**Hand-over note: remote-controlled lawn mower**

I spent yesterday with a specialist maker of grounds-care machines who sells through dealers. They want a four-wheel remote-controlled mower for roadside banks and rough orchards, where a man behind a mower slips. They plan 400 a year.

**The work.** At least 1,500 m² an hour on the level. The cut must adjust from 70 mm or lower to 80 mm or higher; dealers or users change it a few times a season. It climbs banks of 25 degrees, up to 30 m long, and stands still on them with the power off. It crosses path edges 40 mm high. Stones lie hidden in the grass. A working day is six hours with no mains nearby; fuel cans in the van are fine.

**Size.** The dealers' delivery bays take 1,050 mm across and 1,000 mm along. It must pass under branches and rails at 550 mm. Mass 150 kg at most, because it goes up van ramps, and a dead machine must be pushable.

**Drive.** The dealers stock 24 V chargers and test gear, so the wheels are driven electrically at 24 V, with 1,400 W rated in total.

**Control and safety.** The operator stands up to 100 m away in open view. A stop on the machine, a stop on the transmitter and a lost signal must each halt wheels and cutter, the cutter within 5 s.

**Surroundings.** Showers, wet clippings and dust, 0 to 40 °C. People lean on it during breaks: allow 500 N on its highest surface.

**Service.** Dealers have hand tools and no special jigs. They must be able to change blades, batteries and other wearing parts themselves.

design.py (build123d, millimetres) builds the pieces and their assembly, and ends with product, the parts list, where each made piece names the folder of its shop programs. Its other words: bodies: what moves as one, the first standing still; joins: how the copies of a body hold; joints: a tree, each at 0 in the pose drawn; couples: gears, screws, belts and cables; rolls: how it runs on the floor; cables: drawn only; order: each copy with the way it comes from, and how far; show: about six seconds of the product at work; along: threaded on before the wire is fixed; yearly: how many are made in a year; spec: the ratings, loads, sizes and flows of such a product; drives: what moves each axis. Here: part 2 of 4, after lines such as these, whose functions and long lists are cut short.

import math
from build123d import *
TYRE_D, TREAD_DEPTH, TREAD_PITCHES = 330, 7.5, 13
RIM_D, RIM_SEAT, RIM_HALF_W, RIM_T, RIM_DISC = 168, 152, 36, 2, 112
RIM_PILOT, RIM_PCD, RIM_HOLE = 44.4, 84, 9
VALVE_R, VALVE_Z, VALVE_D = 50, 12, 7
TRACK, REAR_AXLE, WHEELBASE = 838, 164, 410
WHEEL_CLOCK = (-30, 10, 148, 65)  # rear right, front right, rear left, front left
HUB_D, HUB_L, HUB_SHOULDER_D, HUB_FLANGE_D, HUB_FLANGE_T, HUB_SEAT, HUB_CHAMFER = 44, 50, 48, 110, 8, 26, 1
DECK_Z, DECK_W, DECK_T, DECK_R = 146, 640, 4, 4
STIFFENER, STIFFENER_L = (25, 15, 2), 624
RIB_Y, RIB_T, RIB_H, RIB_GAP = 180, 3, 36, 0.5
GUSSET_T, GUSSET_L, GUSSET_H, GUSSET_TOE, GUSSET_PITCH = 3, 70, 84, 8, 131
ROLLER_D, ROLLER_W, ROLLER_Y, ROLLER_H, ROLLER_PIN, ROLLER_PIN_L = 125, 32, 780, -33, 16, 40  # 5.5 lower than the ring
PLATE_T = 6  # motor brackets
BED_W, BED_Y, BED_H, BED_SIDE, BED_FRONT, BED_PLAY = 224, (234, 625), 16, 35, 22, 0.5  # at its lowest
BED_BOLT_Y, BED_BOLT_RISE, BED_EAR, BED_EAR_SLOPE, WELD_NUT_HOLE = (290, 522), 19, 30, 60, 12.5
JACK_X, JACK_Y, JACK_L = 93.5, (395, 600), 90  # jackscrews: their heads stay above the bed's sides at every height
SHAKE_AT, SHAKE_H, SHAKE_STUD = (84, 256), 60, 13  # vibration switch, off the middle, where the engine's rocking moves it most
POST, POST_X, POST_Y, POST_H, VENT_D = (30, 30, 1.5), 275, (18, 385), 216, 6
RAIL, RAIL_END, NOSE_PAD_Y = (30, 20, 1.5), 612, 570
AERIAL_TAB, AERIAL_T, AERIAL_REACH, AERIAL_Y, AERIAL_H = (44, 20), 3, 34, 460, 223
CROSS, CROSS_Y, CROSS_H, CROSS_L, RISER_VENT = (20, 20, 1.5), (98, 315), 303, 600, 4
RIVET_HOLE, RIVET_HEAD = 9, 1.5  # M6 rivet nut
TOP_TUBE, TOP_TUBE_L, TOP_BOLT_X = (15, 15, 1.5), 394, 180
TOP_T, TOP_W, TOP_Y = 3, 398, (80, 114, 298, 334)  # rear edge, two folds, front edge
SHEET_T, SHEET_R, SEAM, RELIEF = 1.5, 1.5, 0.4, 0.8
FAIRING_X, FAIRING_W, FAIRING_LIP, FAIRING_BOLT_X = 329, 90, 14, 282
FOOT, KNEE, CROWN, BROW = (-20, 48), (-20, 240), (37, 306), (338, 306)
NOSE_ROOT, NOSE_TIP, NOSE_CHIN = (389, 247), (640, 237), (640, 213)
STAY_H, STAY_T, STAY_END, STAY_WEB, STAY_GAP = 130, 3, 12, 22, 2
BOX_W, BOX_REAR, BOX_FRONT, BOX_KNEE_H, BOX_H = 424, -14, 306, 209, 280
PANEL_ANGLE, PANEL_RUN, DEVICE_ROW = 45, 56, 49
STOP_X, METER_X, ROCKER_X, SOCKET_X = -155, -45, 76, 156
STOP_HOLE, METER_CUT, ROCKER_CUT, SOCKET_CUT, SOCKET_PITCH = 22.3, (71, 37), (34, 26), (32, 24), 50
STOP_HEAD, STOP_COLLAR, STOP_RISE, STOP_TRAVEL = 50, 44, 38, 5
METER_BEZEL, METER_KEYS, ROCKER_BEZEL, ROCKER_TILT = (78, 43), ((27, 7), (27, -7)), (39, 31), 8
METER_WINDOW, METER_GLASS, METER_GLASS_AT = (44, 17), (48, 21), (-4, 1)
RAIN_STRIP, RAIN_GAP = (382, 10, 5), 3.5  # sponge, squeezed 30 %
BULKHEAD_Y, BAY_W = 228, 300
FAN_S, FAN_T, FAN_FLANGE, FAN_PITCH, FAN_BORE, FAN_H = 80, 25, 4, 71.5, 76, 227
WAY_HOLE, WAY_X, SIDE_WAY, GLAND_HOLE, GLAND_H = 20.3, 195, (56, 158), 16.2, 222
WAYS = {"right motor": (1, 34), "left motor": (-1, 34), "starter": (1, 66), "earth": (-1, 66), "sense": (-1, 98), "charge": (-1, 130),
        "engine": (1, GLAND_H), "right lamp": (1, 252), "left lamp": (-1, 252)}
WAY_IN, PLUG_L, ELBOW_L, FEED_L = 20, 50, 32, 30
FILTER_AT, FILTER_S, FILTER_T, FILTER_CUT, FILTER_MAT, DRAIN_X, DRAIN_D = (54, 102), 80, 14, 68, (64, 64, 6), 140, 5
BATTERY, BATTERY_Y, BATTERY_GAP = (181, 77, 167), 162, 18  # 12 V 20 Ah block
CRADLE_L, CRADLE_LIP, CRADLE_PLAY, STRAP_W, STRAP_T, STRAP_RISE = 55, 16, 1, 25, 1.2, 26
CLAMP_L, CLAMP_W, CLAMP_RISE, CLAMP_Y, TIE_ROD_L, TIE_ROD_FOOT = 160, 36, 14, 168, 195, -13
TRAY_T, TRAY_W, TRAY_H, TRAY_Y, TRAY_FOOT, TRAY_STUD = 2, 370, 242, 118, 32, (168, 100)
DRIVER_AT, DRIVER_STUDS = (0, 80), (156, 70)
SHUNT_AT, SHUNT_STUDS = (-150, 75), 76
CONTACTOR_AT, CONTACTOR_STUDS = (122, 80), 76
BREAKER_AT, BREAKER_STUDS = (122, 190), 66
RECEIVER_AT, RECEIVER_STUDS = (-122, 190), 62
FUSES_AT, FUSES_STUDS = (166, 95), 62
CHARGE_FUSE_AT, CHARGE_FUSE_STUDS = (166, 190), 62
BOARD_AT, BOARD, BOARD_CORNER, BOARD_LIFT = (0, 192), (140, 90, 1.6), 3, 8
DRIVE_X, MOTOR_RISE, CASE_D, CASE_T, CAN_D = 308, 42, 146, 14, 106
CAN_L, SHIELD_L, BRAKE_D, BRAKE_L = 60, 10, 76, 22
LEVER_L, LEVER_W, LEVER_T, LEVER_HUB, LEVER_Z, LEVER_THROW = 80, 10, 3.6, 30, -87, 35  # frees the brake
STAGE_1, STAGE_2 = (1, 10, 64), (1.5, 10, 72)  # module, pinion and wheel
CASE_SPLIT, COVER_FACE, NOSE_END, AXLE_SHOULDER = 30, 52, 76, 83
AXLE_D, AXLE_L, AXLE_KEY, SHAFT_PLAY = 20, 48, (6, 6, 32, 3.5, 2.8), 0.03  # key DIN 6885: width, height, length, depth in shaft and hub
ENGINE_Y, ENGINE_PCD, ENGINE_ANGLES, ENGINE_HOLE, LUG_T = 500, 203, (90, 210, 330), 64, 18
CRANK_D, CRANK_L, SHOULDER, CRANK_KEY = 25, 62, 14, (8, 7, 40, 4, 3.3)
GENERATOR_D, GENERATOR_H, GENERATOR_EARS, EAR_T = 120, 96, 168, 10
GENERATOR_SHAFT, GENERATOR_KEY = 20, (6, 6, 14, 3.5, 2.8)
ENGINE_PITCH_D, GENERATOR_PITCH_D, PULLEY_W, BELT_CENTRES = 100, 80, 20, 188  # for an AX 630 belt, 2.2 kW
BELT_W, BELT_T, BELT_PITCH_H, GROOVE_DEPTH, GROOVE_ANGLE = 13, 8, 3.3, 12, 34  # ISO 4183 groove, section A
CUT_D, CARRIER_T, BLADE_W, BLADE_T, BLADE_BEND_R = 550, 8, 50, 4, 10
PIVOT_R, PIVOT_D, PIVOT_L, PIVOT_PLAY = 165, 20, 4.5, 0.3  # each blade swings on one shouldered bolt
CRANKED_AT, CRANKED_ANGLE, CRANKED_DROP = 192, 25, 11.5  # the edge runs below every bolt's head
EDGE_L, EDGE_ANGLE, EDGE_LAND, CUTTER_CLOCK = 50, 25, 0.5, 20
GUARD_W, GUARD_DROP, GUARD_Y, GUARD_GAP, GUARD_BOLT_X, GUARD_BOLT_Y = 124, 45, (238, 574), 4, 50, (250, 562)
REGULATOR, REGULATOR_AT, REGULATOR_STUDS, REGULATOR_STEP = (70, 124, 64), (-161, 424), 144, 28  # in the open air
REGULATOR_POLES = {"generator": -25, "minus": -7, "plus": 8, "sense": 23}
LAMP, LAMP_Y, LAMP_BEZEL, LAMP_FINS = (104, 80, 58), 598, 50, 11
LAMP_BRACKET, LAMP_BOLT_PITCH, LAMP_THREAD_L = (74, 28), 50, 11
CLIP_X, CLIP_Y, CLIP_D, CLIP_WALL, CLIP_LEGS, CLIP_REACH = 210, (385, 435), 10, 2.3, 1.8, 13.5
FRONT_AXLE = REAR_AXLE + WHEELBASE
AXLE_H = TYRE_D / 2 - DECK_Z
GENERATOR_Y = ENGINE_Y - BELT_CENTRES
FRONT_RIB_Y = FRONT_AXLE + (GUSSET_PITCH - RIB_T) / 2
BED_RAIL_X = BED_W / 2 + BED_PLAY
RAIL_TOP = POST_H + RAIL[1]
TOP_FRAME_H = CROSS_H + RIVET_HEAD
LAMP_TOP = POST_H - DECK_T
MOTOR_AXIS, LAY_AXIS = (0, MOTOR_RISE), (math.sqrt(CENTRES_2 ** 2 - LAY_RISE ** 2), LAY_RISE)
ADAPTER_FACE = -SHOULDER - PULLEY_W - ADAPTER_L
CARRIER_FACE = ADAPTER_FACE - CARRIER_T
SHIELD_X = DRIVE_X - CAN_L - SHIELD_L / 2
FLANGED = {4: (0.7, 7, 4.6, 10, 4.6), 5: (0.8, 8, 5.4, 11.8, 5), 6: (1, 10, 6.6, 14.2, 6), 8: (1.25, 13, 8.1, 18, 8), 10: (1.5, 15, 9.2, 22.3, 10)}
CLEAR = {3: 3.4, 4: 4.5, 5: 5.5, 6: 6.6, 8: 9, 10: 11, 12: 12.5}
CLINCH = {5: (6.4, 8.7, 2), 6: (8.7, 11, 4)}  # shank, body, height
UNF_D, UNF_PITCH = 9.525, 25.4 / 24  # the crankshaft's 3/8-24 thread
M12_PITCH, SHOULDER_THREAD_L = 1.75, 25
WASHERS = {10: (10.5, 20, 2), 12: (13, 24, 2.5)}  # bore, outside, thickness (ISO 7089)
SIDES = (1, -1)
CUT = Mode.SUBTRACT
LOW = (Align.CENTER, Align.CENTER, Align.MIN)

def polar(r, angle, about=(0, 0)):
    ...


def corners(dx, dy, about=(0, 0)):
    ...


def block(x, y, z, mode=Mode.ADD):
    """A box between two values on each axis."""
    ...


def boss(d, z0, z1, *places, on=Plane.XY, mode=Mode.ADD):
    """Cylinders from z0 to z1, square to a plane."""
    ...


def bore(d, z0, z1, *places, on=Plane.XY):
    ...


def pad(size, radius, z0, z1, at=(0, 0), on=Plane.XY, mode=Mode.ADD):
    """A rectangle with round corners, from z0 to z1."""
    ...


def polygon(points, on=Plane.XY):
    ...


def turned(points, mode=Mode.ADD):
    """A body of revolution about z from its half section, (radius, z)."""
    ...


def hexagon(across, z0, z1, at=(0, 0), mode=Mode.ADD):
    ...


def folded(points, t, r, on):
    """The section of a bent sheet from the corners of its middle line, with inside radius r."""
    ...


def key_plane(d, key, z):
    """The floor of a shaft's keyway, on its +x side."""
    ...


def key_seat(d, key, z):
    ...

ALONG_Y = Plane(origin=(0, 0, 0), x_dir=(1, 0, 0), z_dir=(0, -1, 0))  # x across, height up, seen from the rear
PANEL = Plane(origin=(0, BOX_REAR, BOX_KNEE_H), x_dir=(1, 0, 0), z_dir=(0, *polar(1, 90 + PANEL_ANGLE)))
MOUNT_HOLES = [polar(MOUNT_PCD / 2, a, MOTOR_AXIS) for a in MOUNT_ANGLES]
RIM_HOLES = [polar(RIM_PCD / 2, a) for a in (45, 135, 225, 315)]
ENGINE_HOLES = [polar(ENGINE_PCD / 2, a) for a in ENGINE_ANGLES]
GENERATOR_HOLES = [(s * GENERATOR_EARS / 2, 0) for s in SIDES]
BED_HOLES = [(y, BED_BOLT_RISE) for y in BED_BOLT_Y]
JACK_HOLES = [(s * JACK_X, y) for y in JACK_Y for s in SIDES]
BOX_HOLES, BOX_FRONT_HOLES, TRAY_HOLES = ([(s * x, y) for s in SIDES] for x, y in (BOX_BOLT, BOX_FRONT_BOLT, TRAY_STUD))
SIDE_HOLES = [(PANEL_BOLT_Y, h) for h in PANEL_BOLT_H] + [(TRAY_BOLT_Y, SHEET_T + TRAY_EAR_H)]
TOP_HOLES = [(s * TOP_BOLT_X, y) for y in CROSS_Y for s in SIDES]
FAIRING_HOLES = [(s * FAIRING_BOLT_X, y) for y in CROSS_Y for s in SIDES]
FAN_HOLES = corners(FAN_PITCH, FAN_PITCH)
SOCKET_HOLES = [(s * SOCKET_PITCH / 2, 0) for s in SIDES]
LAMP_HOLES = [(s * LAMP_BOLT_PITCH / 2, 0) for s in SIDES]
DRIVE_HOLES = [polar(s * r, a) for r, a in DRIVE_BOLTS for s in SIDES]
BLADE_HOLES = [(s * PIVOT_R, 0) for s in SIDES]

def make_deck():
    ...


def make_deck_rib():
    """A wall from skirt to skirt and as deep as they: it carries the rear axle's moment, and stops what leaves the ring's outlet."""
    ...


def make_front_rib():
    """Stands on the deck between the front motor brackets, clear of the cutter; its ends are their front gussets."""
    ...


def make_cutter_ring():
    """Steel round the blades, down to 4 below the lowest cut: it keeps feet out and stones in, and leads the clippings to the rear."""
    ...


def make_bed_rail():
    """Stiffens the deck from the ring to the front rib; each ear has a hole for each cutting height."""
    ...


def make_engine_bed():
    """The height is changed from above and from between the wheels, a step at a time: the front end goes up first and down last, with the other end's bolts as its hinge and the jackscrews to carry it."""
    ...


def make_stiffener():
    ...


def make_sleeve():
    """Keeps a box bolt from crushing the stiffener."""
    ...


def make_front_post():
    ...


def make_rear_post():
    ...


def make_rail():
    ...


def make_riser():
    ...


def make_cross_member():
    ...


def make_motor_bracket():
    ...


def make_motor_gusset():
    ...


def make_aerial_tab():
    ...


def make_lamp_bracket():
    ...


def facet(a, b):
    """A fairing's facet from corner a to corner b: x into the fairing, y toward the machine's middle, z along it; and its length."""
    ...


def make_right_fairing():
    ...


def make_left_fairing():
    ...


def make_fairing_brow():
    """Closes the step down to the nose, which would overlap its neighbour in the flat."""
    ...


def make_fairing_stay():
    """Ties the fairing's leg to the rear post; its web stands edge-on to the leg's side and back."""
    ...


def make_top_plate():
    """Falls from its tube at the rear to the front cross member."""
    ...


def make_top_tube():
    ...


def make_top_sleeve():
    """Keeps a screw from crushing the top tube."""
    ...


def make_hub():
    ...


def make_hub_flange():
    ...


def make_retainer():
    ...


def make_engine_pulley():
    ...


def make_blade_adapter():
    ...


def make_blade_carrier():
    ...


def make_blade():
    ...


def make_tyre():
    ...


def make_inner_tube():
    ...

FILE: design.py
def make_inner_rim():
    t, seat = RIM_T, (RIM_SEAT - RIM_T) / 2
    section = [(RIM_PILOT / 2, t / 2), (RIM_DISC / 2 + 4, t / 2), (RIM_DISC / 2 + 9, RIM_HALF_W - 11), (seat, RIM_HALF_W - 11), (seat, RIM_HALF_W - t / 2), (RIM_D / 2, RIM_HALF_W - t / 2)]
    with BuildPart() as rim:
        revolve(folded(section, t, t, Plane.XZ), Axis.Z)
        bore(RIM_HOLE, 0, t, *RIM_HOLES)
    return rim.part


def make_outer_rim():
    with BuildPart() as rim:
        add(make_inner_rim())
        bore(VALVE_D + 1, RIM_DISC / 2, RIM_SEAT / 2 - 6, (0, VALVE_Z), on=Plane.YZ)
    return rim.part


def make_roller():
    """Meets a bank or step before the ring does, and lifts the nose over it"""
    r, pin, hub, tread = ROLLER_D / 2, (ROLLER_PIN + 0.3) / 2, ROLLER_PIN_L / 2 - 0.4, ROLLER_W / 2
    half = [(pin, hub), (15, hub), (16, 3), (r - 9, 3), (r - 8, tread), (r, tread)]
    with BuildPart() as roller:
        turned(half + [(u, -z) for u, z in half[::-1]])
        fillet(roller.edges().filter_by(GeomType.CIRCLE).group_by(SortBy.RADIUS)[-1], 6)
    return roller.part


# ---------------------------------------------------------------- Gear motor, bought

def gear_outline(margin, z):
    """The gear chamber round output wheel, layshaft wheel and pinion."""
    with BuildSketch(Plane.XY.offset(z)) as outline:
        for at, r in (((0, 0), 56), (LAY_AXIS, 34), (MOTOR_AXIS, 30)):
            with Locations(at):
                Circle(r + margin)
    return outline.sketch


CASE_SCREWS = [polar(62, a) for a in (-20, -90, -160)] + [polar(37, 75, LAY_AXIS), polar(35, 150, MOTOR_AXIS)]


def make_gear_case():
    with BuildPart() as case:
        boss(CASE_D, 0, CASE_T, MOTOR_AXIS)
        chamfer(case.edges().sort_by(Axis.Z)[-1], 1.5)
        boss(12, 0, CASE_T + 4, *[polar(CASE_D / 2 - 5, a, MOTOR_AXIS) for a in (0, 90, 180)])  # bosses of the motor's tie screws
        block((-CASE_D, CASE_D), (-CASE_D, 2 - AXLE_H), (0, CASE_T), CUT)  # flat over the deck
        extrude(gear_outline(3, CASE_T), amount=CASE_SPLIT - CASE_T)
        boss(11, CASE_T, CASE_SPLIT, *CASE_SCREWS)
        extrude(gear_outline(0, CASE_T + 4), amount=CASE_SPLIT, mode=CUT)
        boss(40, CASE_T, CASE_SPLIT - 1)
        bore(32, CASE_SPLIT - 10, CASE_SPLIT)
        bore(27, CASE_SPLIT - 11, CASE_SPLIT)  # the floor touches the bearing's outer ring only
        bore(26, 0, 8, MOTOR_AXIS)
        bore(14, 0, CASE_SPLIT, MOTOR_AXIS)
        bore(26, CASE_T - 4, CASE_SPLIT, LAY_AXIS)
        bore(6, 0, CASE_T, *MOUNT_HOLES)  # tapped M6
    return case.part


def make_gear_cover():
    with BuildPart() as cover:
        extrude(gear_outline(3, CASE_SPLIT), amount=COVER_FACE - CASE_SPLIT)
        boss(11, CASE_SPLIT, COVER_FACE - 8, *CASE_SCREWS)
        boss(8, COVER_FACE - 8, COVER_FACE - 3, *CASE_SCREWS)
        boss(32, COVER_FACE, COVER_FACE + 7, LAY_AXIS)
        turned([(0, COVER_FACE), (32, COVER_FACE), (28, NOSE_END), (0, NOSE_END)])
        extrude(gear_outline(0, CASE_SPLIT), amount=COVER_FACE - CASE_SPLIT - 4, mode=CUT)
        bore(26, COVER_FACE - 4, COVER_FACE + 4, LAY_AXIS)
        bore(47, COVER_FACE - 4, NOSE_END - 11)
        bore(40, COVER_FACE, NOSE_END)
    return cover.part


def make_motor_can():
    with BuildPart() as can:
        boss(CAN_D, -CAN_L, 0)
        bore(CAN_D - 7, -CAN_L, 0)
        boss(CAN_D - 7, -46, -10)  # four magnets
        bore(80, -46, -10)
        with Locations(Rot(0, 0, 45), Rot(0, 0, -45)):
            Box(CAN_D - 8, 14, 2 * CAN_L, mode=CUT)
    return can.part


def make_end_shield():
    with BuildPart() as shield:
        boss(CAN_D, -CAN_L - SHIELD_L, -CAN_L)
        chamfer(shield.edges().sort_by(Axis.Z)[0], 2)
        bore(26, -CAN_L - 8, -CAN_L)
        bore(12, -CAN_L - SHIELD_L, -CAN_L)
        for s in SIDES:  # brush holders
            block((s * 16, s * 38), (-5, 5), (-CAN_L, 9 - CAN_L))
    return shield.part


def make_brake():
    face, half = -CAN_L - SHIELD_L, LEVER_W / 2
    gate = [(half, 0), (half, LEVER_L), polar(LEVER_L, 90 + LEVER_THROW, polar(-half, LEVER_THROW)), polar(-half, LEVER_THROW)]
    with BuildPart() as brake:
        boss(BRAKE_D, face - BRAKE_L, face)
        chamfer(brake.edges().sort_by(Axis.Z)[0], 1.5)
        bore(60, face - 6, face)  # the friction disc runs here
        bore(12, face - 12, face)
        bore(LEVER_HUB + 0.2, LEVER_Z - LEVER_T / 2 - 0.1, LEVER_Z + LEVER_T / 2 + 0.1)
        extrude(polygon(gate, Plane.XY.offset(LEVER_Z)), amount=LEVER_T / 2 + 0.1, both=True, mode=CUT)
    return brake.part


def make_brake_lever():
    """Thrown over, its cam holds the brake off, so that a dead mower can be pushed; cam and detent are left off"""
    with BuildPart() as lever:
        boss(LEVER_HUB, -LEVER_T / 2, LEVER_T / 2)
        pad((LEVER_W, LEVER_L), 0, -LEVER_T / 2, LEVER_T / 2, (0, LEVER_L / 2))
        pad((LEVER_W + 2, 32), 4, -3.5, 3.5, (0, LEVER_L - 13))  # grip
    return lever.part


def make_armature():
    face = -CAN_L - SHIELD_L
    with BuildPart() as armature:
        boss(10 - SHAFT_PLAY, face - 10, CASE_T + 5)
        boss(78, -44, -12)  # laminations
        boss(62, -49, -5)  # windings
        boss(30, 1 - CAN_L, -49)  # commutator
        boss(56, face - 5, face - 1)  # brake disc
        boss(STAGE_1[0] * STAGE_1[1] - 0.2, CASE_T + 5, CASE_SPLIT - 1)  # pinion at its pitch circle
    return armature.part


def make_layshaft():
    with BuildPart() as shaft:
        boss(10 - SHAFT_PLAY, CASE_T - 3, COVER_FACE + 3)
        boss(STAGE_1[0] * STAGE_1[2] - 0.2, CASE_T + 5, CASE_SPLIT - 1)  # wheel and pinion at their pitch circles
        boss(STAGE_2[0] * STAGE_2[1] - 0.2, CASE_SPLIT - 1, COVER_FACE - 5)
    return shaft.part


def make_axle():
    r, end = (AXLE_D - SHAFT_PLAY) / 2, AXLE_SHOULDER + AXLE_L
    with BuildPart() as axle:
        boss(15 - SHAFT_PLAY, CASE_SPLIT - 9, CASE_SPLIT + 2)
        boss(STAGE_2[0] * STAGE_2[2] - 0.2, CASE_SPLIT + 2, COVER_FACE - 6)  # output wheel at its pitch circle
        boss(25 - SHAFT_PLAY, COVER_FACE - 6, AXLE_SHOULDER)
        boss(19, CASE_SPLIT - 1, CASE_SPLIT + 2)  # shoulders on both bearings' inner rings take the wheel's thrust
        boss(30, COVER_FACE - 6, NOSE_END - 23)
        turned([(0, AXLE_SHOULDER), (r, AXLE_SHOULDER), (r, end - 1), (r - 1, end), (0, end)])
        key_seat(AXLE_D, AXLE_KEY, AXLE_SHOULDER + 20)
        bore(10, end - 25, end)  # tapped M10
    return axle.part


def make_bearing(d, outer, width):
    with BuildPart() as bearing:
        boss(outer, 0, width)
        bore(d, 0, width)
        for z in (0, width - 0.5):  # the seals lie sunk between the rings
            turned([(0.35 * d + 0.15 * outer, z), (0.12 * d + 0.38 * outer, z), (0.12 * d + 0.38 * outer, z + 0.5), (0.35 * d + 0.15 * outer, z + 0.5)], CUT)
    return bearing.part


def make_axle_seal():
    with BuildPart() as seal:
        turned([(20.2, 0), (20.2, 7), (14, 7), (12.1, 2), (13.5, 0.5), (14.6, 0.5), (15.4, 5.5), (18.5, 5.5), (18.5, 0)])  # lip and rim are drawn into what they press
    return seal.part


# ---------------------------------------------------------------- Engine, generator and belt, bought
# The engine's piston, rod, valves and flywheel brake are left off

def make_engine_block():
    ahead = Plane(origin=(0, 0, 72), x_dir=(1, 0, 0), z_dir=(0, 1, 0))
    with BuildPart() as engine:
        turned([(0, -10), (28, -10), (30, 0), (72, 0), (74, LUG_T + 6), (96, 40), (96, 112), (84, 122), (0, 122)])
        with BuildSketch():
            with Locations(*[Rot(0, 0, a) * Pos(ENGINE_PCD / 2 - 25, 0) for a in ENGINE_ANGLES]):
                SlotCenterToCenter(50, 28)
        extrude(amount=LUG_T)
        boss(80, 80, 190, on=ahead)  # cylinder and its fins
        for k in range(10):
            pad((112, 92), 14, 104 + 9 * k, 107 + 9 * k, on=ahead)
        pad((100, 88), 12, 190, 214, on=ahead)  # head and rocker cover
        pad((78, 72), 16, 214, 236, on=ahead)
        boss(26, -102, 102, (176, 72), on=Plane.YZ)  # inlet and exhaust ports
        boss(20, 0, 70, on=Plane((-88, 24, 60), z_dir=(-1, 0, 1)))  # oil filler
        turned([(0, 8), (66, 8), (68, LUG_T + 10), (90, 44), (90, 108), (0, 114)], CUT)
        bore(70, 60, 190, on=ahead)
        bore(30, -10, 122)
        bore(10, 0, LUG_T, *ENGINE_HOLES)  # tapped M10
    return engine.part


def make_crankshaft():
    r = (CRANK_D - SHAFT_PLAY) / 2
    with BuildPart() as crank:
        turned([(0, -CRANK_L), (r - 1, -CRANK_L), (r, 1 - CRANK_L), (r, -SHOULDER), (14.98, -SHOULDER), (14.98, 132), (78, 132), (80, 160), (22, 160), (22, 186), (0, 186)])
        boss(44, 8.1, 44)  # thrust collar
        boss(104, 44, 100)  # webs and crank pin
        bore(110, 60, 84)
        boss(30, 60, 84, (0, 26))
        with Locations((0, 0, 160)):  # the flywheel's fan
            with PolarLocations(58, 12):
                Box(38, 2.5, 20, align=LOW)
        key_seat(CRANK_D, CRANK_KEY, -SHOULDER - 24)
        bore(UNF_D, -CRANK_L, 30 - CRANK_L)
    return crank.part


def make_engine_shroud():
    with BuildPart() as shroud:
        with BuildSketch(Plane.XY.offset(122)) as plan:
            Circle(112)
            with Locations((0, 105)):
                RectangleRounded(170, 210, 36)
        extrude(amount=76)
        fillet(shroud.faces().sort_by(Axis.Z)[-1].edges(), 22)
        turned([(0, 198), (88, 198), (78, 238), (66, 246), (0, 246)])  # recoil starter
        turned([(0, 124), (0, 122), (82, 122), (106, 126), (106, 176), (84, 194), (75, 236), (64, 243), (0, 243)], CUT)
        pad((160, 130), 32, 122, 178, (0, 140), mode=CUT)
        with Locations((0, 0, 220)):  # air inlets
            with PolarLocations(80, 24):
                Box(24, 8, 26, mode=CUT)
        pad((22, 70), 9, 204, 222, (92, 0))  # grip of the starter cord
    return shroud.part


def make_fuel_tank():
    with BuildPart() as tank:
        pad((290, 116), 40, 112, 196, (0, -106))
        fillet(tank.faces().sort_by(Axis.Z)[-1].edges(), 16)
        bore(224.4, 122, 196)
        bore(192, 112, 122)
        boss(36, 196, 204, (-84, -122))
        boss(54, 204, 226, (-84, -122))  # filler cap
        with Locations((-84, -122, 204)):
            with PolarLocations(29, 10):
                Cylinder(5, 22, align=LOW, mode=CUT)
    return tank.part


def make_air_filter():
    with BuildPart() as box:
        pad((64, 124), 16, 48, 168, (-134, 150))
        fillet(box.faces().sort_by(Axis.Z)[-1].edges(), 10)
    return box.part


def make_silencer():
    with BuildPart() as silencer:
        pad((150, 88), 24, 102, 168, (122, 90), on=Plane.YZ)
        fillet(silencer.faces().sort_by(Axis.X)[-1].edges(), 8)
        for k in range(5):  # louvres of the heat shield
            pad((110, 5), 2, 165, 168, (122, 66 + 12 * k), on=Plane.YZ, mode=CUT)
        boss(22, -215, -197, (135, 76), on=ALONG_Y)  # outlet, to the front
        bore(18, -215, -190, (135, 76), on=ALONG_Y)
    return silencer.part


def make_starter():
    with BuildPart() as starter:
        boss(56, 40, 112, polar(124, -28))
        chamfer(starter.edges().sort_by(Axis.Z)[0], 4)
        boss(10, 136, 148, (-58, 60), on=Plane.YZ)  # terminal
    return starter.part


def make_generator_body():
    r = GENERATOR_D / 2
    with BuildPart() as body:
        turned([(0, -8), (18, -8), (18, 0), (r, 0), (r, GENERATOR_H - 6), (r - 6, GENERATOR_H), (0, GENERATOR_H)])
        with BuildSketch():
            SlotCenterToCenter(GENERATOR_EARS, 28)
        extrude(amount=EAR_T)
        bore(GENERATOR_D - 12, 14, GENERATOR_H - 8)
        boss(GENERATOR_D - 12, 28, 68)  # stator
        bore(72, 28, 68)
        bore(26, -8, 14)
        bore(47, 2, 14)  # bearing seats
        boss(42, GENERATOR_H - 14, GENERATOR_H - 8)
        bore(32, GENERATOR_H - 14, GENERATOR_H - 5)
        with Locations((0, 0, GENERATOR_H - 4)):  # vents
            with PolarLocations(37, 16):
                Box(24, 5, 9, mode=CUT)
        bore(CLEAR[8], 0, EAR_T, *GENERATOR_HOLES)
    return body.part


def make_generator_rotor():
    r, end = (GENERATOR_SHAFT - SHAFT_PLAY) / 2, 2 - SHOULDER - PULLEY_W
    with BuildPart() as rotor:
        turned([(0, end), (r - 1, end), (r, end + 1), (r, -SHOULDER), (12.48, -SHOULDER), (12.48, 14.1), (14.5, 14.1), (14.5, 68), (9, 68),
                (9, GENERATOR_H - 14.1), (7.48, GENERATOR_H - 14.1), (7.48, GENERATOR_H - 6), (0, GENERATOR_H - 6)])
        boss(70, 28, 68)
        key_seat(GENERATOR_SHAFT, GENERATOR_KEY, -SHOULDER - 9)
        bore(8, end, end + 20)  # tapped M8
    return rotor.part


def make_belt():
    r1, r2 = ENGINE_PITCH_D / 2, GENERATOR_PITCH_D / 2
    a = math.asin((r1 - r2) / BELT_CENTRES)
    p, q = (r1 * math.sin(a), r1 * math.cos(a)), (BELT_CENTRES + r2 * math.sin(a), r2 * math.cos(a))
    low = BELT_W / 2 - BELT_T * math.tan(math.radians(20))
    section = [(BELT_PITCH_H, -BELT_W / 2), (BELT_PITCH_H, BELT_W / 2), (BELT_PITCH_H - BELT_T, low), (BELT_PITCH_H - BELT_T, -low)]
    with BuildPart() as belt:  # its cogs are left off
        with BuildLine() as pitch_line:
            Line(p, q)
            ThreePointArc(q, (BELT_CENTRES + r2, 0), (q[0], -q[1]))
            Line((q[0], -q[1]), (p[0], -p[1]))
            ThreePointArc((p[0], -p[1]), (-r1, 0), p)
        sweep(polygon(section, Plane((*p, 0), (math.sin(a), math.cos(a), 0), (math.cos(a), -math.sin(a), 0))), path=pitch_line.wire())
    return belt.part


# ---------------------------------------------------------------- Panel devices and lamps, bought

def make_stop_body():
    with BuildPart() as body:
        turned([(0, -13), (11, -13), (11, 0), (STOP_COLLAR / 2, 0), (STOP_COLLAR / 2, 11), (0, 11)])
        bore(18.3, 11 - STOP_TRAVEL - 3, 11)
    return body.part


def make_stop_head():
    with BuildPart() as head:
        boss(STOP_HEAD, 11 + STOP_TRAVEL + 0.2, STOP_RISE)
        fillet(head.edges().sort_by(Axis.Z)[-1], 7)
        fillet(head.edges().sort_by(Axis.Z)[0], 1.5)
        boss(18, 8, STOP_RISE - 10)
    return head.part


def make_stop_nut():
    with BuildPart() as nut:
        boss(29, -SHEET_T - 6, -SHEET_T)
        bore(3, -SHEET_T - 6, -SHEET_T, *[polar(14.5, 30 * k) for k in range(12)])
        bore(22, -SHEET_T - 6, -SHEET_T)
    return nut.part


def make_stop_contacts():
    with BuildPart() as contacts:
        pad((30, 30), 2, -19, -13)
        for s in SIDES:
            block((s * 0.2, s * 10), (-19, 19), (-47, -19))
        bore(6, -47, -44, *corners(10, 28))
    return contacts.part


def snap_wedges(cut, depth):
    """Spring wedges at both ends of a housing, which catch behind the panel."""
    for s in SIDES:
        x = cut[0] / 2
        wedge = [(s * (x - 0.3), -SHEET_T), (s * (x + 0.5), -SHEET_T), (s * (x - 0.3), -depth)]
        extrude(polygon(wedge, Plane.XZ), amount=cut[1] / 5, both=True)


def make_meter():
    with BuildPart() as meter:
        pad(METER_BEZEL, 4, 0, 3)
        chamfer(meter.faces().sort_by(Axis.Z)[-1].edges(), 0.8)
        pad((METER_CUT[0] - 0.4, METER_CUT[1] - 0.4), 1, -20, 0)
        snap_wedges(METER_CUT, 14)
        pad(METER_WINDOW, 0, 2, 3, METER_GLASS_AT, mode=CUT)
        pad(METER_GLASS, 0, 1, 2, METER_GLASS_AT, mode=CUT)
        bore(6, 1.5, 3, *METER_KEYS)
        pad((10, 24), 2, 0.5, 1.5, (METER_KEYS[0][0], 0), mode=CUT)
    return meter.part


def make_meter_display():
    with BuildPart() as display:
        pad(METER_GLASS, 0, 1, 2, METER_GLASS_AT)
    return display.part


def make_meter_keys():
    with BuildPart() as keys:
        pad((10, 24), 2, 0.5, 1.5, (METER_KEYS[0][0], 0))
        boss(6, 1.5, 3.8, *METER_KEYS)
    return keys.part


def make_rocker_housing():
    with BuildPart() as housing:
        pad(ROCKER_BEZEL, 2, 0, 2.5)
        chamfer(housing.faces().sort_by(Axis.Z)[-1].edges(), 0.6)
        pad((ROCKER_CUT[0] - 0.4, ROCKER_CUT[1] - 0.4), 0.5, -20, 0)
        snap_wedges(ROCKER_CUT, 14)
        pad((24.4, 23.6), 0, -7, 2.5, mode=CUT)
        bore(2.1, -14, 14, (0, 0), on=Plane.YZ)
        for x, y in corners(14, 12):  # 6.3 mm tabs
            block((x - 3.15, x + 3.15), (y - 0.4, y + 0.4), (-29, -20))
    return housing.part


def make_rocker():
    with BuildPart() as rocker:
        section = [(-10, -3), (10, -3), (10.4, 2), (9, 7), (0, 5), (-9, 7), (-10.4, 2)]
        extrude(polygon(section, Plane.YZ), amount=12, both=True)
        boss(2, -13.8, 13.8, on=Plane.YZ)
    return rocker.part


def make_charge_socket():
    with BuildPart() as socket:
        with BuildSketch() as flange:
            x = SOCKET_PITCH / 2 + 8
            Polygon((x, 0), (15, 19), (-15, 19), (-x, 0), (-15, -19), (15, -19), align=None)
            fillet(flange.vertices(), 7)
        extrude(amount=3)
        pad((SOCKET_CUT[0] - 0.6, SOCKET_CUT[1] - 0.6), 2, -22, 0)
        pad((26, 18), 3, -14, 3, mode=CUT)
        for x, y in ((-7, -3), (7, -3), (0, 3)):  # pins and their tags
            block((x - 1, x + 1), (y - 2, y + 2), (-30, -2))
        bore(CLEAR[4], 0, 3, *SOCKET_HOLES)
    return socket.part


def make_socket_cap():
    with BuildPart() as cap:
        pad((37, 37), 9, 3, 9)
        fillet(cap.faces().sort_by(Axis.Z)[-1].edges(), 2.5)
        pad((26, 18), 3, -1, 3)
        boss(5.6, -10, 10, (18.5, 6), on=Plane.YZ)  # hinge strap
    return cap.part


def make_lamp_body():
    w, length, h = LAMP
    with BuildPart() as body:
        pad((w, h), 16, LAMP_BEZEL - length / 2, length / 2, (0, -h / 2), ALONG_Y)
        fillet(body.faces().sort_by(Axis.Y)[0].edges(), 10)
        for k in range(LAMP_FINS - 1):  # gaps between the cooling fins
            z = -h * (k + 1) / LAMP_FINS
            block((-w, w), (-length / 2, length / 2 - LAMP_BEZEL - 8), (z - 1.2, z + 1.2), CUT)
        pad((w - 30, h - 30), 6, 16 - length / 2, LAMP_BEZEL - length / 2, (0, -h / 2), ALONG_Y)  # carries the LEDs into the bezel
    return body.part


def make_lamp_bezel():
    w, length, h = LAMP
    with BuildPart() as bezel:
        pad((w, h), 16, -length / 2, LAMP_BEZEL - length / 2, (0, -h / 2), ALONG_Y)
        pad((w - 10, h - 10), 11, -length / 2, 16 - length / 2, (0, -h / 2), ALONG_Y, CUT)
        pad((w - 30, h - 30), 6, -length / 2, length / 2, (0, -h / 2), ALONG_Y, CUT)
        bore(6, -LAMP_THREAD_L, 0, *LAMP_HOLES)  # tapped M6
    return bezel.part


def make_lamp_lens():
    w, length, h = LAMP
    with BuildPart() as lens:
        pad((w - 10, h - 10), 11, 1 - length / 2, 4 - length / 2, (0, -h / 2), ALONG_Y)
        boss(20, 4 - length / 2, 16 - length / 2, *[(x, y - h / 2) for x in (-28, 0, 28) for y in (-11, 11)], on=ALONG_Y)  # six optics
    return lens.part


# ---------------------------------------------------------------- Electrics, bought

def make_battery():
    w, d, h = BATTERY
    with BuildPart() as battery:
        pad((w, d), 4, 0, h)
        fillet(battery.faces().sort_by(Axis.Z)[0].edges(), 2)
        for s in SIDES:  # terminals in the corners' recesses
            block((s * (w / 2 - 24), s * w / 2), (-d / 2, 24 - d / 2), (h - 14, h), CUT)
            block((s * (w / 2 - 18), s * (w / 2 - 6)), (10 - d / 2, 14 - d / 2), (h - 14, h))
    return battery.part


def make_battery_strap():
    """Drawn tight round the battery, with a handle sewn on; its buckle is left off"""
    _, d, h = BATTERY
    y = (d + STRAP_T) / 2
    handle = [(-y, h - STRAP_RISE), (-y, h + STRAP_T), (-y / 2, h + STRAP_RISE), (y / 2, h + STRAP_RISE), (y, h + STRAP_T), (y, h - STRAP_RISE)]
    with BuildPart() as strap:
        extrude(folded(handle, STRAP_T, STRAP_T, Plane.YZ), amount=STRAP_W / 2, both=True)
        block((-STRAP_W / 2, STRAP_W / 2), (-d / 2 - STRAP_T, d / 2 + STRAP_T), (-STRAP_T, h + STRAP_T))
        block((-STRAP_W, STRAP_W), (-d / 2, d / 2), (0, h), CUT)
    return strap.part


def unit_base(width, pitch):
    """A foot plate with a hole at each end."""
    pad((width, pitch + 12), 4, 0, 3)
    bore(CLEAR[4], 0, 3, (0, pitch / 2), (0, -pitch / 2))


def make_motor_driver():
    with BuildPart() as driver:
        pad((DRIVER_STUDS[0] + 14, DRIVER_STUDS[1] + 20), 3, 0, 3)
        bore(CLEAR[4], 0, 3, *corners(*DRIVER_STUDS))
        pad((136, 90), 3, 3, 42)
        for k in range(-7, 8):  # cooling fins
            block((8.5 * k - 2.7, 8.5 * k + 2.7), (-45, 20), (24, 42), CUT)
        block((-68, 68), (25, 45), (24, 42), CUT)
        boss(9, 24, 32, *[(20 * k - 50, 35) for k in range(6)])  # terminals: a channel for each left motor, battery, a channel for each right motor
    return driver.part


def make_regulator():
    w, length, h = REGULATOR
    step = REGULATOR_STEP - length / 2
    with BuildPart() as regulator:
        pad((w, REGULATOR_STUDS + 16), 6, 0, 4)
        bore(CLEAR[6], 0, 4, *[(0, s * REGULATOR_STUDS / 2) for s in SIDES])
        pad((w, length), 3, 4, h)
        for k in range(-3, 4):  # cooling fins
            block((9.5 * k - 3.25, 9.5 * k + 3.25), (-length, length), (22, h), CUT)
        block((-w, w), (-length, step), (22, h), CUT)
        boss(12, 22, 30, *[(u, step - REGULATOR_STEP / 2) for u in REGULATOR_POLES.values()])  # keyed, sealed plugs
    return regulator.part


def make_vibration_switch():
    with BuildPart() as switch:
        hexagon(27, 0, 10)
        boss(26, 10, SHAKE_H - 10)
        boss(12, SHAKE_H - 10, SHAKE_H)  # plug of its lead
        shank(8, SHAKE_STUD)
    return switch.part


def make_shunt():
    with BuildPart() as shunt:
        unit_base(26, SHUNT_STUDS)
        pad((24, 60), 2, 3, 16)
        block((-8, 8), (-10, 10), (20, 22))  # manganin strip
        for s in SIDES:
            pad((20, 20), 0, 16, 34, (0, 20 * s))
        boss(8, 34, 48, (0, 20), (0, -20))
    return shunt.part


def make_charge_fuse():
    with BuildPart() as holder:
        unit_base(26, CHARGE_FUSE_STUDS)
        pad((24, 46), 2, 3, 26)
        pad((12, 16), 1, 26, 33)  # bolt-down fuse
        boss(5, 26, 40, (0, 15), (0, -15))
    return holder.part


def make_contactor():
    with BuildPart() as contactor:
        unit_base(30, CONTACTOR_STUDS)
        pad((46, 56), 8, 3, 42)
        boss(8, 42, 54, (0, 15), (0, -15))
    return contactor.part


def make_breaker():
    with BuildPart() as breaker:
        unit_base(40, BREAKER_STUDS)
        pad((48, 48), 4, 3, 28)
        boss(8, 28, 40, (-13, -12), (13, -12))
        boss(10, 28, 34, (0, 12))  # reset button
    return breaker.part


def make_fuse_block():
    with BuildPart() as fuses:
        unit_base(26, FUSES_STUDS)
        pad((26, 46), 2, 3, 22)
        for s in SIDES:  # blade fuses
            pad((19, 5), 1, 22, 30, (0, 14 * s))
        boss(6, 22, 30)  # feed stud
    return fuses.part


def make_receiver():
    with BuildPart() as receiver:
        unit_base(26, RECEIVER_STUDS)
        pad((32, 46), 2, 3, 18)
    return receiver.part


def make_aerial():
    with BuildPart() as aerial:
        turned([(0, -9), (3.175, -9), (3.175, 0), (5, 0), (5, 22), (4, 24), (3.4, 88), (2, 90), (0, 90)])
    return aerial.part


def make_aerial_nut():
    with BuildPart() as nut:
        hexagon(8, -AERIAL_T - 2, -AERIAL_T)
        bore(6.35, -AERIAL_T - 2, -AERIAL_T)
    return nut.part


def make_fan_frame():
    with BuildPart() as frame:
        for z in (0, FAN_T - FAN_FLANGE):
            pad((FAN_S, FAN_S), 3.5, z, z + FAN_FLANGE)
        boss(FAN_S - 0.4, 0, FAN_T)
        bore(FAN_BORE, 0, FAN_T)
        boss(35, 0, 3)
        block((-FAN_BORE / 2, FAN_BORE / 2), (-2, 2), (0, 3))
        block((-2, 2), (-FAN_BORE / 2, FAN_BORE / 2), (0, 3))
        boss(8, 3, 16)  # bearing tube
        bore(CLEAR[4], 0, FAN_T, *FAN_HOLES)
    return frame.part


def make_fan_rotor():
    with BuildPart() as rotor:
        with Locations(*[Rot(0, 0, 360 / 7 * k) * Pos(26, 0, 14) * Rot(50, 0, 0) for k in range(7)]):
            Box(21, 22, 1.2)
        boss(FAN_BORE - 2, 3.4, FAN_T - 0.5, mode=Mode.INTERSECT)
        boss(35, 3.4, FAN_T - 0.5)
        bore(8.1, 3.4, 16.1)
    return rotor.part


def make_filter_grille():
    """Its louvres shed spray and clippings outward."""
    w, h, mat = FILTER_MAT
    with BuildPart() as grille:
        pad((FILTER_S, FILTER_S), 4, 0, FILTER_T)
        pad((FILTER_CUT - 0.4, FILTER_CUT - 0.4), 1, -7, 0)
        snap_wedges((FILTER_CUT, FILTER_CUT), 7)
        pad((w - 4, h - 4), 0, -7, FILTER_T, mode=CUT)
        pad((w, h), 0, -1, mat - 1, mode=CUT)
        for k in range(-3, 4):
            y = 8.5 * k
            extrude(polygon([(y + 5.5, mat), (y + 3.5, mat), (y - 5.5, FILTER_T), (y - 3.5, FILTER_T)], Plane.YZ), amount=w / 2, both=True)
    return grille.part


def make_filter_mat():
    with BuildPart() as mat:
        pad(FILTER_MAT[:2], 0, -1, FILTER_MAT[2] - 1)
    return mat.part


def wall_body():
    """Flange and M20 shank of what passes a wall of the box; z runs outward."""
    turned([(0, -WAY_IN), (8, -WAY_IN), (8, -10), (10, -9), (10, 0), (13, 0), (13, 3), (0, 3)])


def make_wall_socket():
    with BuildPart() as socket:  # its contacts are left off
        wall_body()
        boss(18, 3, 15)
        bore(14, 3, 15)
        block((-1, 1), (5.5, 7.5), (3, 15))  # key
    return socket.part


def plug_head(length):
    """Coupling ring, keyed insert and shell."""
    turned([(0, 4), (6.9, 4), (6.9, 15), (9, 15), (9, 4), (12.5, 4), (12.5, 19), (10, 21), (10, length), (0, length)])
    block((-1.2, 1.2), (5.3, 7), (4, 15), CUT)


def make_wall_plug():
    with BuildPart() as straight:
        plug_head(PLUG_L - 10)
        hexagon(18, PLUG_L - 10, PLUG_L)  # cord grip
    return straight.part


def make_angled_plug():
    axis = SHIELD_X - BOX_W / 2
    with BuildPart() as angled:
        plug_head(axis + 10)
        boss(18, 0, ELBOW_L, (0, axis), on=Plane.YZ)
    return angled.part


def make_feed_through():
    with BuildPart() as terminal:  # its studs stand under rubber boots
        wall_body()
        turned([(0, 3), (10, 3), (10, FEED_L - 10), (6, FEED_L), (0, FEED_L)])
    return terminal.part


def make_wall_nut():
    with BuildPart() as nut:
        hexagon(24, -SHEET_T - 4, -SHEET_T)
        bore(20, -SHEET_T - 4, -SHEET_T)
    return nut.part


def make_gland():
    with BuildPart() as gland:
        turned([(0, -7), (7.3, -7), (8, -6.3), (8, 0), (9, 0), (9, 19), (6.5, 23), (0, 23)])
        hexagon(19, 0, 5.5)
        hexagon(19, 6.5, 15)
        bore(10, -7, 23)  # its seal closes on the cable
    return gland.part


def make_gland_nut():
    with BuildPart() as nut:
        hexagon(22, -SHEET_T - 5, -SHEET_T)
        bore(16, -SHEET_T - 5, -SHEET_T)
    return nut.part


def make_cable_clip():
    r = CLIP_D / 2 + CLIP_WALL
    with BuildPart() as clip:  # band and rubber liner as one
        boss(2 * r, -6, 6, (0, r), on=ALONG_Y)
        block((0, CLIP_REACH + 6), (-6, 6), (0, CLIP_LEGS))
        bore(CLIP_D, -6, 6, (0, r), on=ALONG_Y)
        bore(5.3, 0, CLIP_LEGS, (CLIP_REACH, 0))
    return clip.part


def make_rain_strip():
    with BuildPart() as strip:  # at its free height
        pad(RAIN_STRIP[:2], 0, 0, RAIN_STRIP[2])
    return strip.part

def make_nose_pad():
    with BuildPart() as foot:  # at its free height
        turned([(0, 0), (5, 0), (4.2, -3), (0, -3)])
    return foot.part


# ---------------------------------------------------------------- Fasteners, bought

def flanged_head(d, height):
    _, across, _, flange, _ = FLANGED[round(d)]
    hexagon(across, 0, height)
    turned([(0, 0), (flange, 0), (0.6 * across, height - 0.07 * across), (0.475 * across, height), (0, height)], Mode.INTERSECT)
    turned([(0, 0), (flange / 2, 0), (flange / 2, 0.15 * d), (across / 2, 0.28 * d), (0, 0.28 * d)])


def shank(d, length):
    turned([(0, 0), (d / 2, 0), (d / 2, 0.12 * d - length), (0.38 * d, -length), (0, -length)])


def make_flange_bolt(d, length):
    with BuildPart() as bolt:
        flanged_head(d, FLANGED[round(d)][2])
        shank(d, length)
    return bolt.part


def make_flange_nut(d):
    with BuildPart() as nut:
        flanged_head(d, FLANGED[d][4])
        bore(d, 0, FLANGED[d][4])
    return nut.part


def make_lock_nut(d):
    across, body, height = {10: (16, 8.4, 11.4), 12: (18, 10.8, 14.4)}[d]
    with BuildPart() as nut:
        hexagon(across, 0, body)
        turned([(0, body), (0.47 * across, body), (0.4 * across, height), (0, height)])
        bore(d, 0, height)
    return nut.part


def make_washer(d):
    hole, outside, t = WASHERS[d]
    with BuildPart() as washer:
        boss(outside, 0, t)
        bore(hole, 0, t)
    return washer.part


def make_shoulder_bolt(d, length):
    """With a low flanged head; the shoulder seats at z = 0."""
    with BuildPart() as bolt:
        boss(d, 0, length)
        boss(32, length, length + 2.5)
        hexagon(24, length + 2.5, length + 7)
        shank(12, SHOULDER_THREAD_L)
    return bolt.part


def make_cup_bolt():
    with BuildPart() as bolt:
        turned([(0, 0), (9, 0), (9, 1), (7, 3), (3.5, 4.3), (0, 4.6)])
        pad((8.4, 8.4), 1, -3, 0)
        shank(8, 25)
    return bolt.part


def make_weld_nut():
    with BuildPart() as nut:
        hexagon(17, 0, 8)
        boss(WELD_NUT_HOLE - 0.2, -1, 0)
        bore(10, -1, 8)
    return nut.part


def make_guard_standoff():
    with BuildPart() as standoff:
        hexagon(10, 0, GUARD_DROP)
        shank(6, 8)
        bore(6, GUARD_DROP - 12, GUARD_DROP)
    return standoff.part


def make_jackscrew():
    with BuildPart() as screw:
        hexagon(10, 0, 4)
        shank(6, JACK_L)
    return screw.part


def make_pan_screw(d, length):
    head, height = {3: (5.6, 2.4), 4: (8, 3.1), 5: (9.5, 3.7)}[d]
    with BuildPart() as screw:
        boss(head, 0, height)
        fillet(screw.edges().sort_by(Axis.Z)[-1], 0.55 * height)
        shank(d, length)
        for size in ((d, d / 5), (d / 5, d)):
            pad(size, 0, 0.45 * height, height, mode=CUT)
    return screw.part


def make_button_screw(length):
    with BuildPart() as screw:
        turned([(0, 0), (5.25, 0), (5.25, 0.5), (4.75, 1.3), (3.7, 2.4), (2.3, 3.3), (0, 3.3)])
        shank(6, length)
        hexagon(4, 1.2, 3.3, mode=CUT)
    return screw.part


def make_rivet_nut():
    with BuildPart() as nut:
        boss(13, 0, RIVET_HEAD)
        boss(RIVET_HOLE, -14, 0)
        bore(6, -14, 0)
        bore(7.2, -7.5, RIVET_HEAD)
    return nut.part


def make_clinch_nut(d):
    with BuildPart() as nut:
        boss(CLINCH[d][0], -0.9, 0)
        boss(CLINCH[d][1], 0, CLINCH[d][2])
        bore(d, -0.9, CLINCH[d][2])
    return nut.part


def make_stud(d, length):
    with BuildPart() as stud:
        turned([(0, 0), (d / 2, 0), (d / 2, length - 0.1 * d), (0.4 * d, length), (0, length)])
    return stud.part


def make_tie_rod():
    with BuildPart() as rod:
        shank(6, TIE_ROD_L)
    return rod.part


def make_standoff():
    with BuildPart() as standoff:
        boss(4.2, 0, TRAY_T + BOARD_LIFT)
        bore(3, 0, TRAY_T + BOARD_LIFT)
    return standoff.part


def make_key(key):
    with BuildPart() as parallel_key:
        with BuildSketch():
            SlotOverall(key[2], key[0])
        extrude(amount=key[1])
    return parallel_key.part


# ---------------------------------------------------------------- Places

FLIP = Rot(180, 0, 0)
DECK = Pos(0, 0, DECK_Z)
WHEELS = [("rear right", 1, REAR_AXLE), ("front right", 1, FRONT_AXLE), ("rear left", -1, REAR_AXLE), ("front left", -1, FRONT_AXLE)]
DRIVES = [Plane((s * DRIVE_X, y, TYRE_D / 2), (0, s, 0), (s, 0, 0)).location for _, s, y in WHEELS]
MOTORS = [drive * Pos(*MOTOR_AXIS) for drive in DRIVES]
LEVERS = [motor * Pos(0, 0, LEVER_Z) for motor in MOTORS]
LAYSHAFTS = [drive * Pos(*LAY_AXIS) for drive in DRIVES]
AXLES = [drive * Rot(0, 0, clock) for drive, clock in zip(DRIVES, WHEEL_CLOCK)]
RIMS = [axle * Pos(0, 0, TRACK / 2 - DRIVE_X) for axle in AXLES]
HUB_ENDS = [axle * Pos(0, 0, AXLE_SHOULDER + HUB_L) for axle in AXLES]
BED = DECK * Pos(0, 0, BED_H)
BED_SIDES = [BED * Pos(s * BED_W / 2, y, h) * Rot(0, s * 90, 0) for y, h in BED_HOLES for s in SIDES]
ENGINE = BED * Pos(0, ENGINE_Y, 0)
CRANK = ENGINE * Rot(0, 0, CUTTER_CLOCK)
CARRIER = CRANK * Pos(0, 0, CARRIER_FACE)
PIVOTS = [CARRIER * Pos(*hole) for hole in BLADE_HOLES]
GENERATOR = BED * Pos(0, GENERATOR_Y, 0)
SHAKE = BED * Pos(*SHAKE_AT, 0)
ROLLERS = [DECK * Pos(s * DECK_W / 2, ROLLER_Y, ROLLER_H) * Rot(0, s * 90, 0) for s in SIDES]
ROLLER_MIDDLES = [place * Pos(0, 0, WASHERS[12][2] + ROLLER_PIN_L / 2) for place in ROLLERS]
STOP, METER, ROCKER, SOCKET = (DECK * PANEL.location * Pos(x, DEVICE_ROW, 0) for x in (STOP_X, METER_X, ROCKER_X, SOCKET_X))
TRAY = DECK * Pos(0, TRAY_Y, SHEET_T)
TRAY_FACE = TRAY * ALONG_Y.location
BOARD_PLACE = TRAY_FACE * Pos(*BOARD_AT, BOARD_LIFT)
BULKHEAD_REAR = DECK * Pos(0, BULKHEAD_Y, 0) * ALONG_Y.location
FORWARD = Rot(0, 180, 0)  # turns a part on a wall that faces the rear to face the front
FAN = BULKHEAD_REAR * Pos(0, FAN_H, 0)
GLAND_PLACE = BULKHEAD_REAR * Pos(-WAY_X, GLAND_H, -SHEET_T) * FORWARD
WALL = {name: BULKHEAD_REAR * Pos(s * WAY_X, h, -SHEET_T) * FORWARD for name, (s, h) in WAYS.items()}
SIDE_SOCKETS = [DECK * Plane((s * BOX_W / 2, *SIDE_WAY), (0, 1, 0), (s, 0, 0)).location for s in SIDES]
FILTERS = [DECK * Plane((s * BOX_W / 2, *FILTER_AT), (0, s, 0), (s, 0, 0)).location for s in SIDES]
AERIAL_ROOT = DECK * Pos(RAIL[0] / 2 - POST_X, AERIAL_Y, AERIAL_H)
AERIAL = AERIAL_ROOT * Pos(AERIAL_REACH, 0, 0)
SIDE_BOLTS = [DECK * Pos(s * BOX_W / 2, y, h) * Rot(0, s * 90, 0) for y, h in SIDE_HOLES for s in SIDES]
BATTERIES = [DECK * Pos(s * (BATTERY[0] + BATTERY_GAP) / 2, BATTERY_Y, 2 * SHEET_T) for s in SIDES]
CRADLES = [battery * Pos(0, 0, -SHEET_T) * Rot(0, 0, a) for battery in BATTERIES for a in (0, 180)]
CLAMP = DECK * Pos(0, CLAMP_Y, 2 * SHEET_T + BATTERY[2])
STAYS = [DECK * Plane((s * POST_X, POST_Y[0] + POST[1] / 2, STAY_H), (s, 0, 0), (0, 1, 0)).location for s in SIDES]
LAMPS = [DECK * Pos(s * POST_X, LAMP_Y, LAMP_TOP) for s in SIDES]
CLIPS = [DECK * Pos(s * CLIP_X, y, 0) * Rot(0, 0, 90 - 90 * s) for y in CLIP_Y for s in SIDES]
GUSSETS = [DECK * Plane((s * (DRIVE_X - PLATE_T), y + (k * GUSSET_PITCH - s * GUSSET_T) / 2, 0), (-s, 0, 0), (0, s, 0)).location
           for _, s, y in WHEELS for k in SIDES if (y, k) != (FRONT_AXLE, 1)]


def across(length, y, h):
    """Lays a tube across the machine, its y side up."""
    return DECK * Plane((-length / 2, y, h), (0, 1, 0), (1, 0, 0)).location


def lengthwise(x, y, h):
    """Lays a tube along the machine, from its front end back, its y side up."""
    return DECK * Pos(x, y, h) * ALONG_Y.location


def wall_places(*names):
    return [WALL[name] for name in names]


def brow_place(s):
    on, length = facet(BROW, NOSE_ROOT)
    middle = on.from_local_coords((0, 0, length / 2))
    return DECK * Plane((s * (FAIRING_X - (FAIRING_W + SHEET_T) / 2), middle.Y, middle.Z), (1, 0, 0), -on.x_dir).location


def each(part, *places):
    return [place * part for place in places]


def pattern(part, holes, z, *places, turn=Location()):
    return [place * Pos(u, v, z) * turn * part for place in places for u, v in holes]


if __name__ == "__main__":
    retainer, small_bearing, rivet_nut = make_retainer(), make_bearing(10, 26, 8), make_rivet_nut()
    nut_4, nut_6, nut_8, lock_nut = make_flange_nut(4), make_flange_nut(6), make_flange_nut(8), make_lock_nut(12)
    bolt_8x25, bolt_10x20, blade = make_flange_bolt(8, 25), make_flange_bolt(10, 20), make_blade()
    wall_socket, wall_plug = make_wall_socket(), make_wall_plug()
    assembly = Compound(children=[
        DECK * make_deck(),  # Deck-1
        DECK * Pos(0, RIB_Y + RIB_T / 2, 0) * ALONG_Y.location * make_deck_rib(),  # Deck rib-1
        DECK * Pos(0, FRONT_RIB_Y + RIB_T, 0) * ALONG_Y.location * make_front_rib(),  # Front rib-1
        DECK * Pos(0, ENGINE_Y, 0) * make_cutter_ring(),  # Cutter ring-1
        *each(make_bed_rail(), *[DECK * Plane.YZ.offset(x).location for x in (BED_RAIL_X, -BED_RAIL_X - DECK_T)]),  # Bed rail
        across(STIFFENER_L, STIFFENER[0] / 2, -DECK_T - STIFFENER[1] / 2) * make_stiffener(),  # Stiffener-1
        *pattern(make_sleeve(), BOX_HOLES, -DECK_T - STIFFENER[1], DECK),  # Sleeve
        *pattern(make_rear_post(), [(s * POST_X, POST_Y[0]) for s in SIDES], 0, DECK),  # Rear post
        *pattern(make_front_post(), [(s * POST_X, POST_Y[1]) for s in SIDES], 0, DECK),  # Front post
        *each(make_rail(), *[lengthwise(s * POST_X, RAIL_END, POST_H + RAIL[1] / 2) for s in SIDES]),  # Rail
        *pattern(make_riser(), [(s * POST_X, y) for s in SIDES for y in CROSS_Y], RAIL_TOP, DECK),  # Riser
        *each(make_cross_member(), *[across(CROSS_L, y, CROSS_H - CROSS[1] / 2) for y in CROSS_Y]),  # Cross member
        *each(rivet_nut, *[DECK * Pos(x, y, CROSS_H) for x, y in FAIRING_HOLES + TOP_HOLES], *STAYS),  # Rivet nut
        *each(make_motor_bracket(), *DRIVES),  # Motor bracket
        *each(make_motor_gusset(), *GUSSETS),  # Motor gusset
        *each(make_lamp_bracket(), *LAMPS),  # Lamp bracket
        AERIAL_ROOT * Pos(0, 0, -AERIAL_T) * make_aerial_tab(),  # Aerial tab-1
        *each(make_roller(), *ROLLER_MIDDLES),  # Roller
        *each(make_washer(12), *ROLLERS),  # Roller washer
        *pattern(make_shoulder_bolt(ROLLER_PIN, ROLLER_PIN_L), [(0, 0)], WASHERS[12][2], *ROLLERS),  # Roller bolt
        *pattern(lock_nut, [(0, 0)], -DECK_T, *ROLLERS, turn=FLIP),  # Roller nut

        DECK * Pos(FAIRING_X, 0, 0) * make_right_fairing(),  # Right fairing-1
        DECK * Pos(-FAIRING_X, 0, 0) * make_left_fairing(),  # Left fairing-1
        *each(make_fairing_brow(), *map(brow_place, SIDES)),  # Fairing brow
        *pattern(make_fairing_stay(), [(0, 0)], RIVET_HEAD, *STAYS),  # Fairing stay
        *pattern(make_nose_pad(), [(s * POST_X, NOSE_PAD_Y) for s in SIDES], RAIL_TOP, DECK, turn=FLIP),  # Nose pad
        *each(make_button_screw(20), *[DECK * Pos(x, y, CROWN[1]) for x, y in FAIRING_HOLES], *[stay * Pos(0, 0, RIVET_HEAD + STAY_T) for stay in STAYS]),  # Fairing screw
        DECK * Pos(0, 0, TOP_FRAME_H) * make_top_plate(),  # Top plate-1
        across(TOP_TUBE_L, CROSS_Y[0], TOP_FRAME_H + TOP_TUBE[1] / 2) * make_top_tube(),  # Top tube-1
        *pattern(make_top_sleeve(), TOP_HOLES[:2], TOP_FRAME_H, DECK),  # Top sleeve
        *pattern(make_button_screw(35), TOP_HOLES[:2], TOP_FRAME_H + TOP_TUBE[1] + TOP_T, DECK),  # Top rear screw
        *pattern(make_button_screw(20), TOP_HOLES[2:], TOP_FRAME_H + TOP_T, DECK),  # Top front screw

        *each(make_gear_case(), *DRIVES),  # Gear case
        *each(make_gear_cover(), *DRIVES),  # Gear cover
        *each(make_motor_can(), *MOTORS),  # Motor can
        *each(make_end_shield(), *MOTORS),  # End shield
        *each(make_brake(), *MOTORS),  # Brake
        *each(make_brake_lever(), *LEVERS),  # Brake lever
        *each(make_armature(), *MOTORS),  # Armature
        *each(make_layshaft(), *LAYSHAFTS),  # Layshaft
        *each(make_axle(), *AXLES),  # Axle
        *[motor * Pos(0, 0, z) * small_bearing for motor in MOTORS for z in (0, -CAN_L - 8)],  # Armature bearing
        *[shaft * Pos(0, 0, z) * small_bearing for shaft in LAYSHAFTS for z in (CASE_T - 4, COVER_FACE - 4)],  # Layshaft bearing
        *pattern(make_bearing(15, 32, 9), [(0, 0)], CASE_SPLIT - 10, *DRIVES),  # Inner axle bearing
        *pattern(make_bearing(25, 47, 12), [(0, 0)], NOSE_END - 23, *DRIVES),  # Outer axle bearing
        *pattern(make_axle_seal(), [(0, 0)], NOSE_END - 8, *DRIVES),  # Axle seal
        *pattern(make_flange_bolt(6, 16), MOUNT_HOLES, -PLATE_T, *DRIVES, turn=FLIP),  # Motor bolt

        *each(make_tyre(), *RIMS),  # Tyre
        *each(make_inner_tube(), *RIMS),  # Inner tube
        *each(make_outer_rim(), *RIMS),  # Outer rim
        *each(make_inner_rim(), *[rim * FLIP for rim in RIMS]),  # Inner rim
        *pattern(make_hub(), [(0, 0)], AXLE_SHOULDER, *AXLES),  # Hub
        *pattern(make_hub_flange(), [(0, 0)], AXLE_SHOULDER + HUB_SEAT - HUB_FLANGE_T, *AXLES),  # Hub flange
        *pattern(bolt_8x25, RIM_HOLES, RIM_T, *RIMS),  # Rim bolt
        *pattern(nut_8, RIM_HOLES, -RIM_T - HUB_FLANGE_T, *RIMS, turn=FLIP),  # Rim nut
        *each(make_key(AXLE_KEY), *[axle * key_plane(AXLE_D, AXLE_KEY, AXLE_SHOULDER + 20).location for axle in AXLES]),  # Axle key
        *each(retainer, *HUB_ENDS, GENERATOR * Pos(0, 0, -SHOULDER - PULLEY_W) * FLIP),  # Retainer
        *pattern(make_flange_bolt(10, 25), [(0, 0)], DECK_T, *HUB_ENDS),  # Axle bolt

        BED * make_engine_bed(),  # Engine bed-1
        *pattern(make_weld_nut(), [(0, 0)], -DECK_T, *BED_SIDES, turn=FLIP * Rot(0, 0, 30)),  # Bed nut
        *pattern(bolt_10x20, [(0, 0)], BED_PLAY + DECK_T, *BED_SIDES),  # Bed bolt
        *pattern(make_jackscrew(), JACK_HOLES, JACK_L, DECK),  # Jackscrew
        SHAKE * make_vibration_switch(),  # Vibration switch-1
        SHAKE * Pos(0, 0, -DECK_T) * FLIP * nut_8,  # Switch nut-1
        ENGINE * make_engine_block(),  # Engine block-1
        ENGINE * make_engine_shroud(),  # Engine shroud-1
        ENGINE * make_fuel_tank(),  # Fuel tank-1
        ENGINE * make_air_filter(),  # Air filter-1
        ENGINE * make_silencer(),  # Silencer-1
        ENGINE * make_starter(),  # Starter-1
        CRANK * make_crankshaft(),  # Crankshaft-1
        *pattern(bolt_10x20, ENGINE_HOLES, -DECK_T, ENGINE, turn=FLIP),  # Engine bolt
        CRANK * key_plane(CRANK_D, CRANK_KEY, -SHOULDER - 24).location * make_key(CRANK_KEY),  # Crank key-1
        CRANK * Pos(0, 0, -SHOULDER - PULLEY_W) * make_engine_pulley(),  # Engine pulley-1
        CRANK * Pos(0, 0, ADAPTER_FACE) * make_blade_adapter(),  # Blade adapter-1
        CARRIER * make_blade_carrier(),  # Blade carrier-1
        *[CARRIER * Rot(0, 0, a) * Pos(0, 0, -PIVOT_L - CRANKED_DROP) * blade for a in (0, 180)],  # Blade
        *each(make_shoulder_bolt(PIVOT_D, PIVOT_L), *[pivot * FLIP for pivot in PIVOTS]),  # Blade bolt
        *pattern(lock_nut, BLADE_HOLES, CARRIER_T, CARRIER),  # Blade nut
        *pattern(make_flange_bolt(8, 20), DRIVE_HOLES, 0, CARRIER, turn=FLIP),  # Carrier bolt
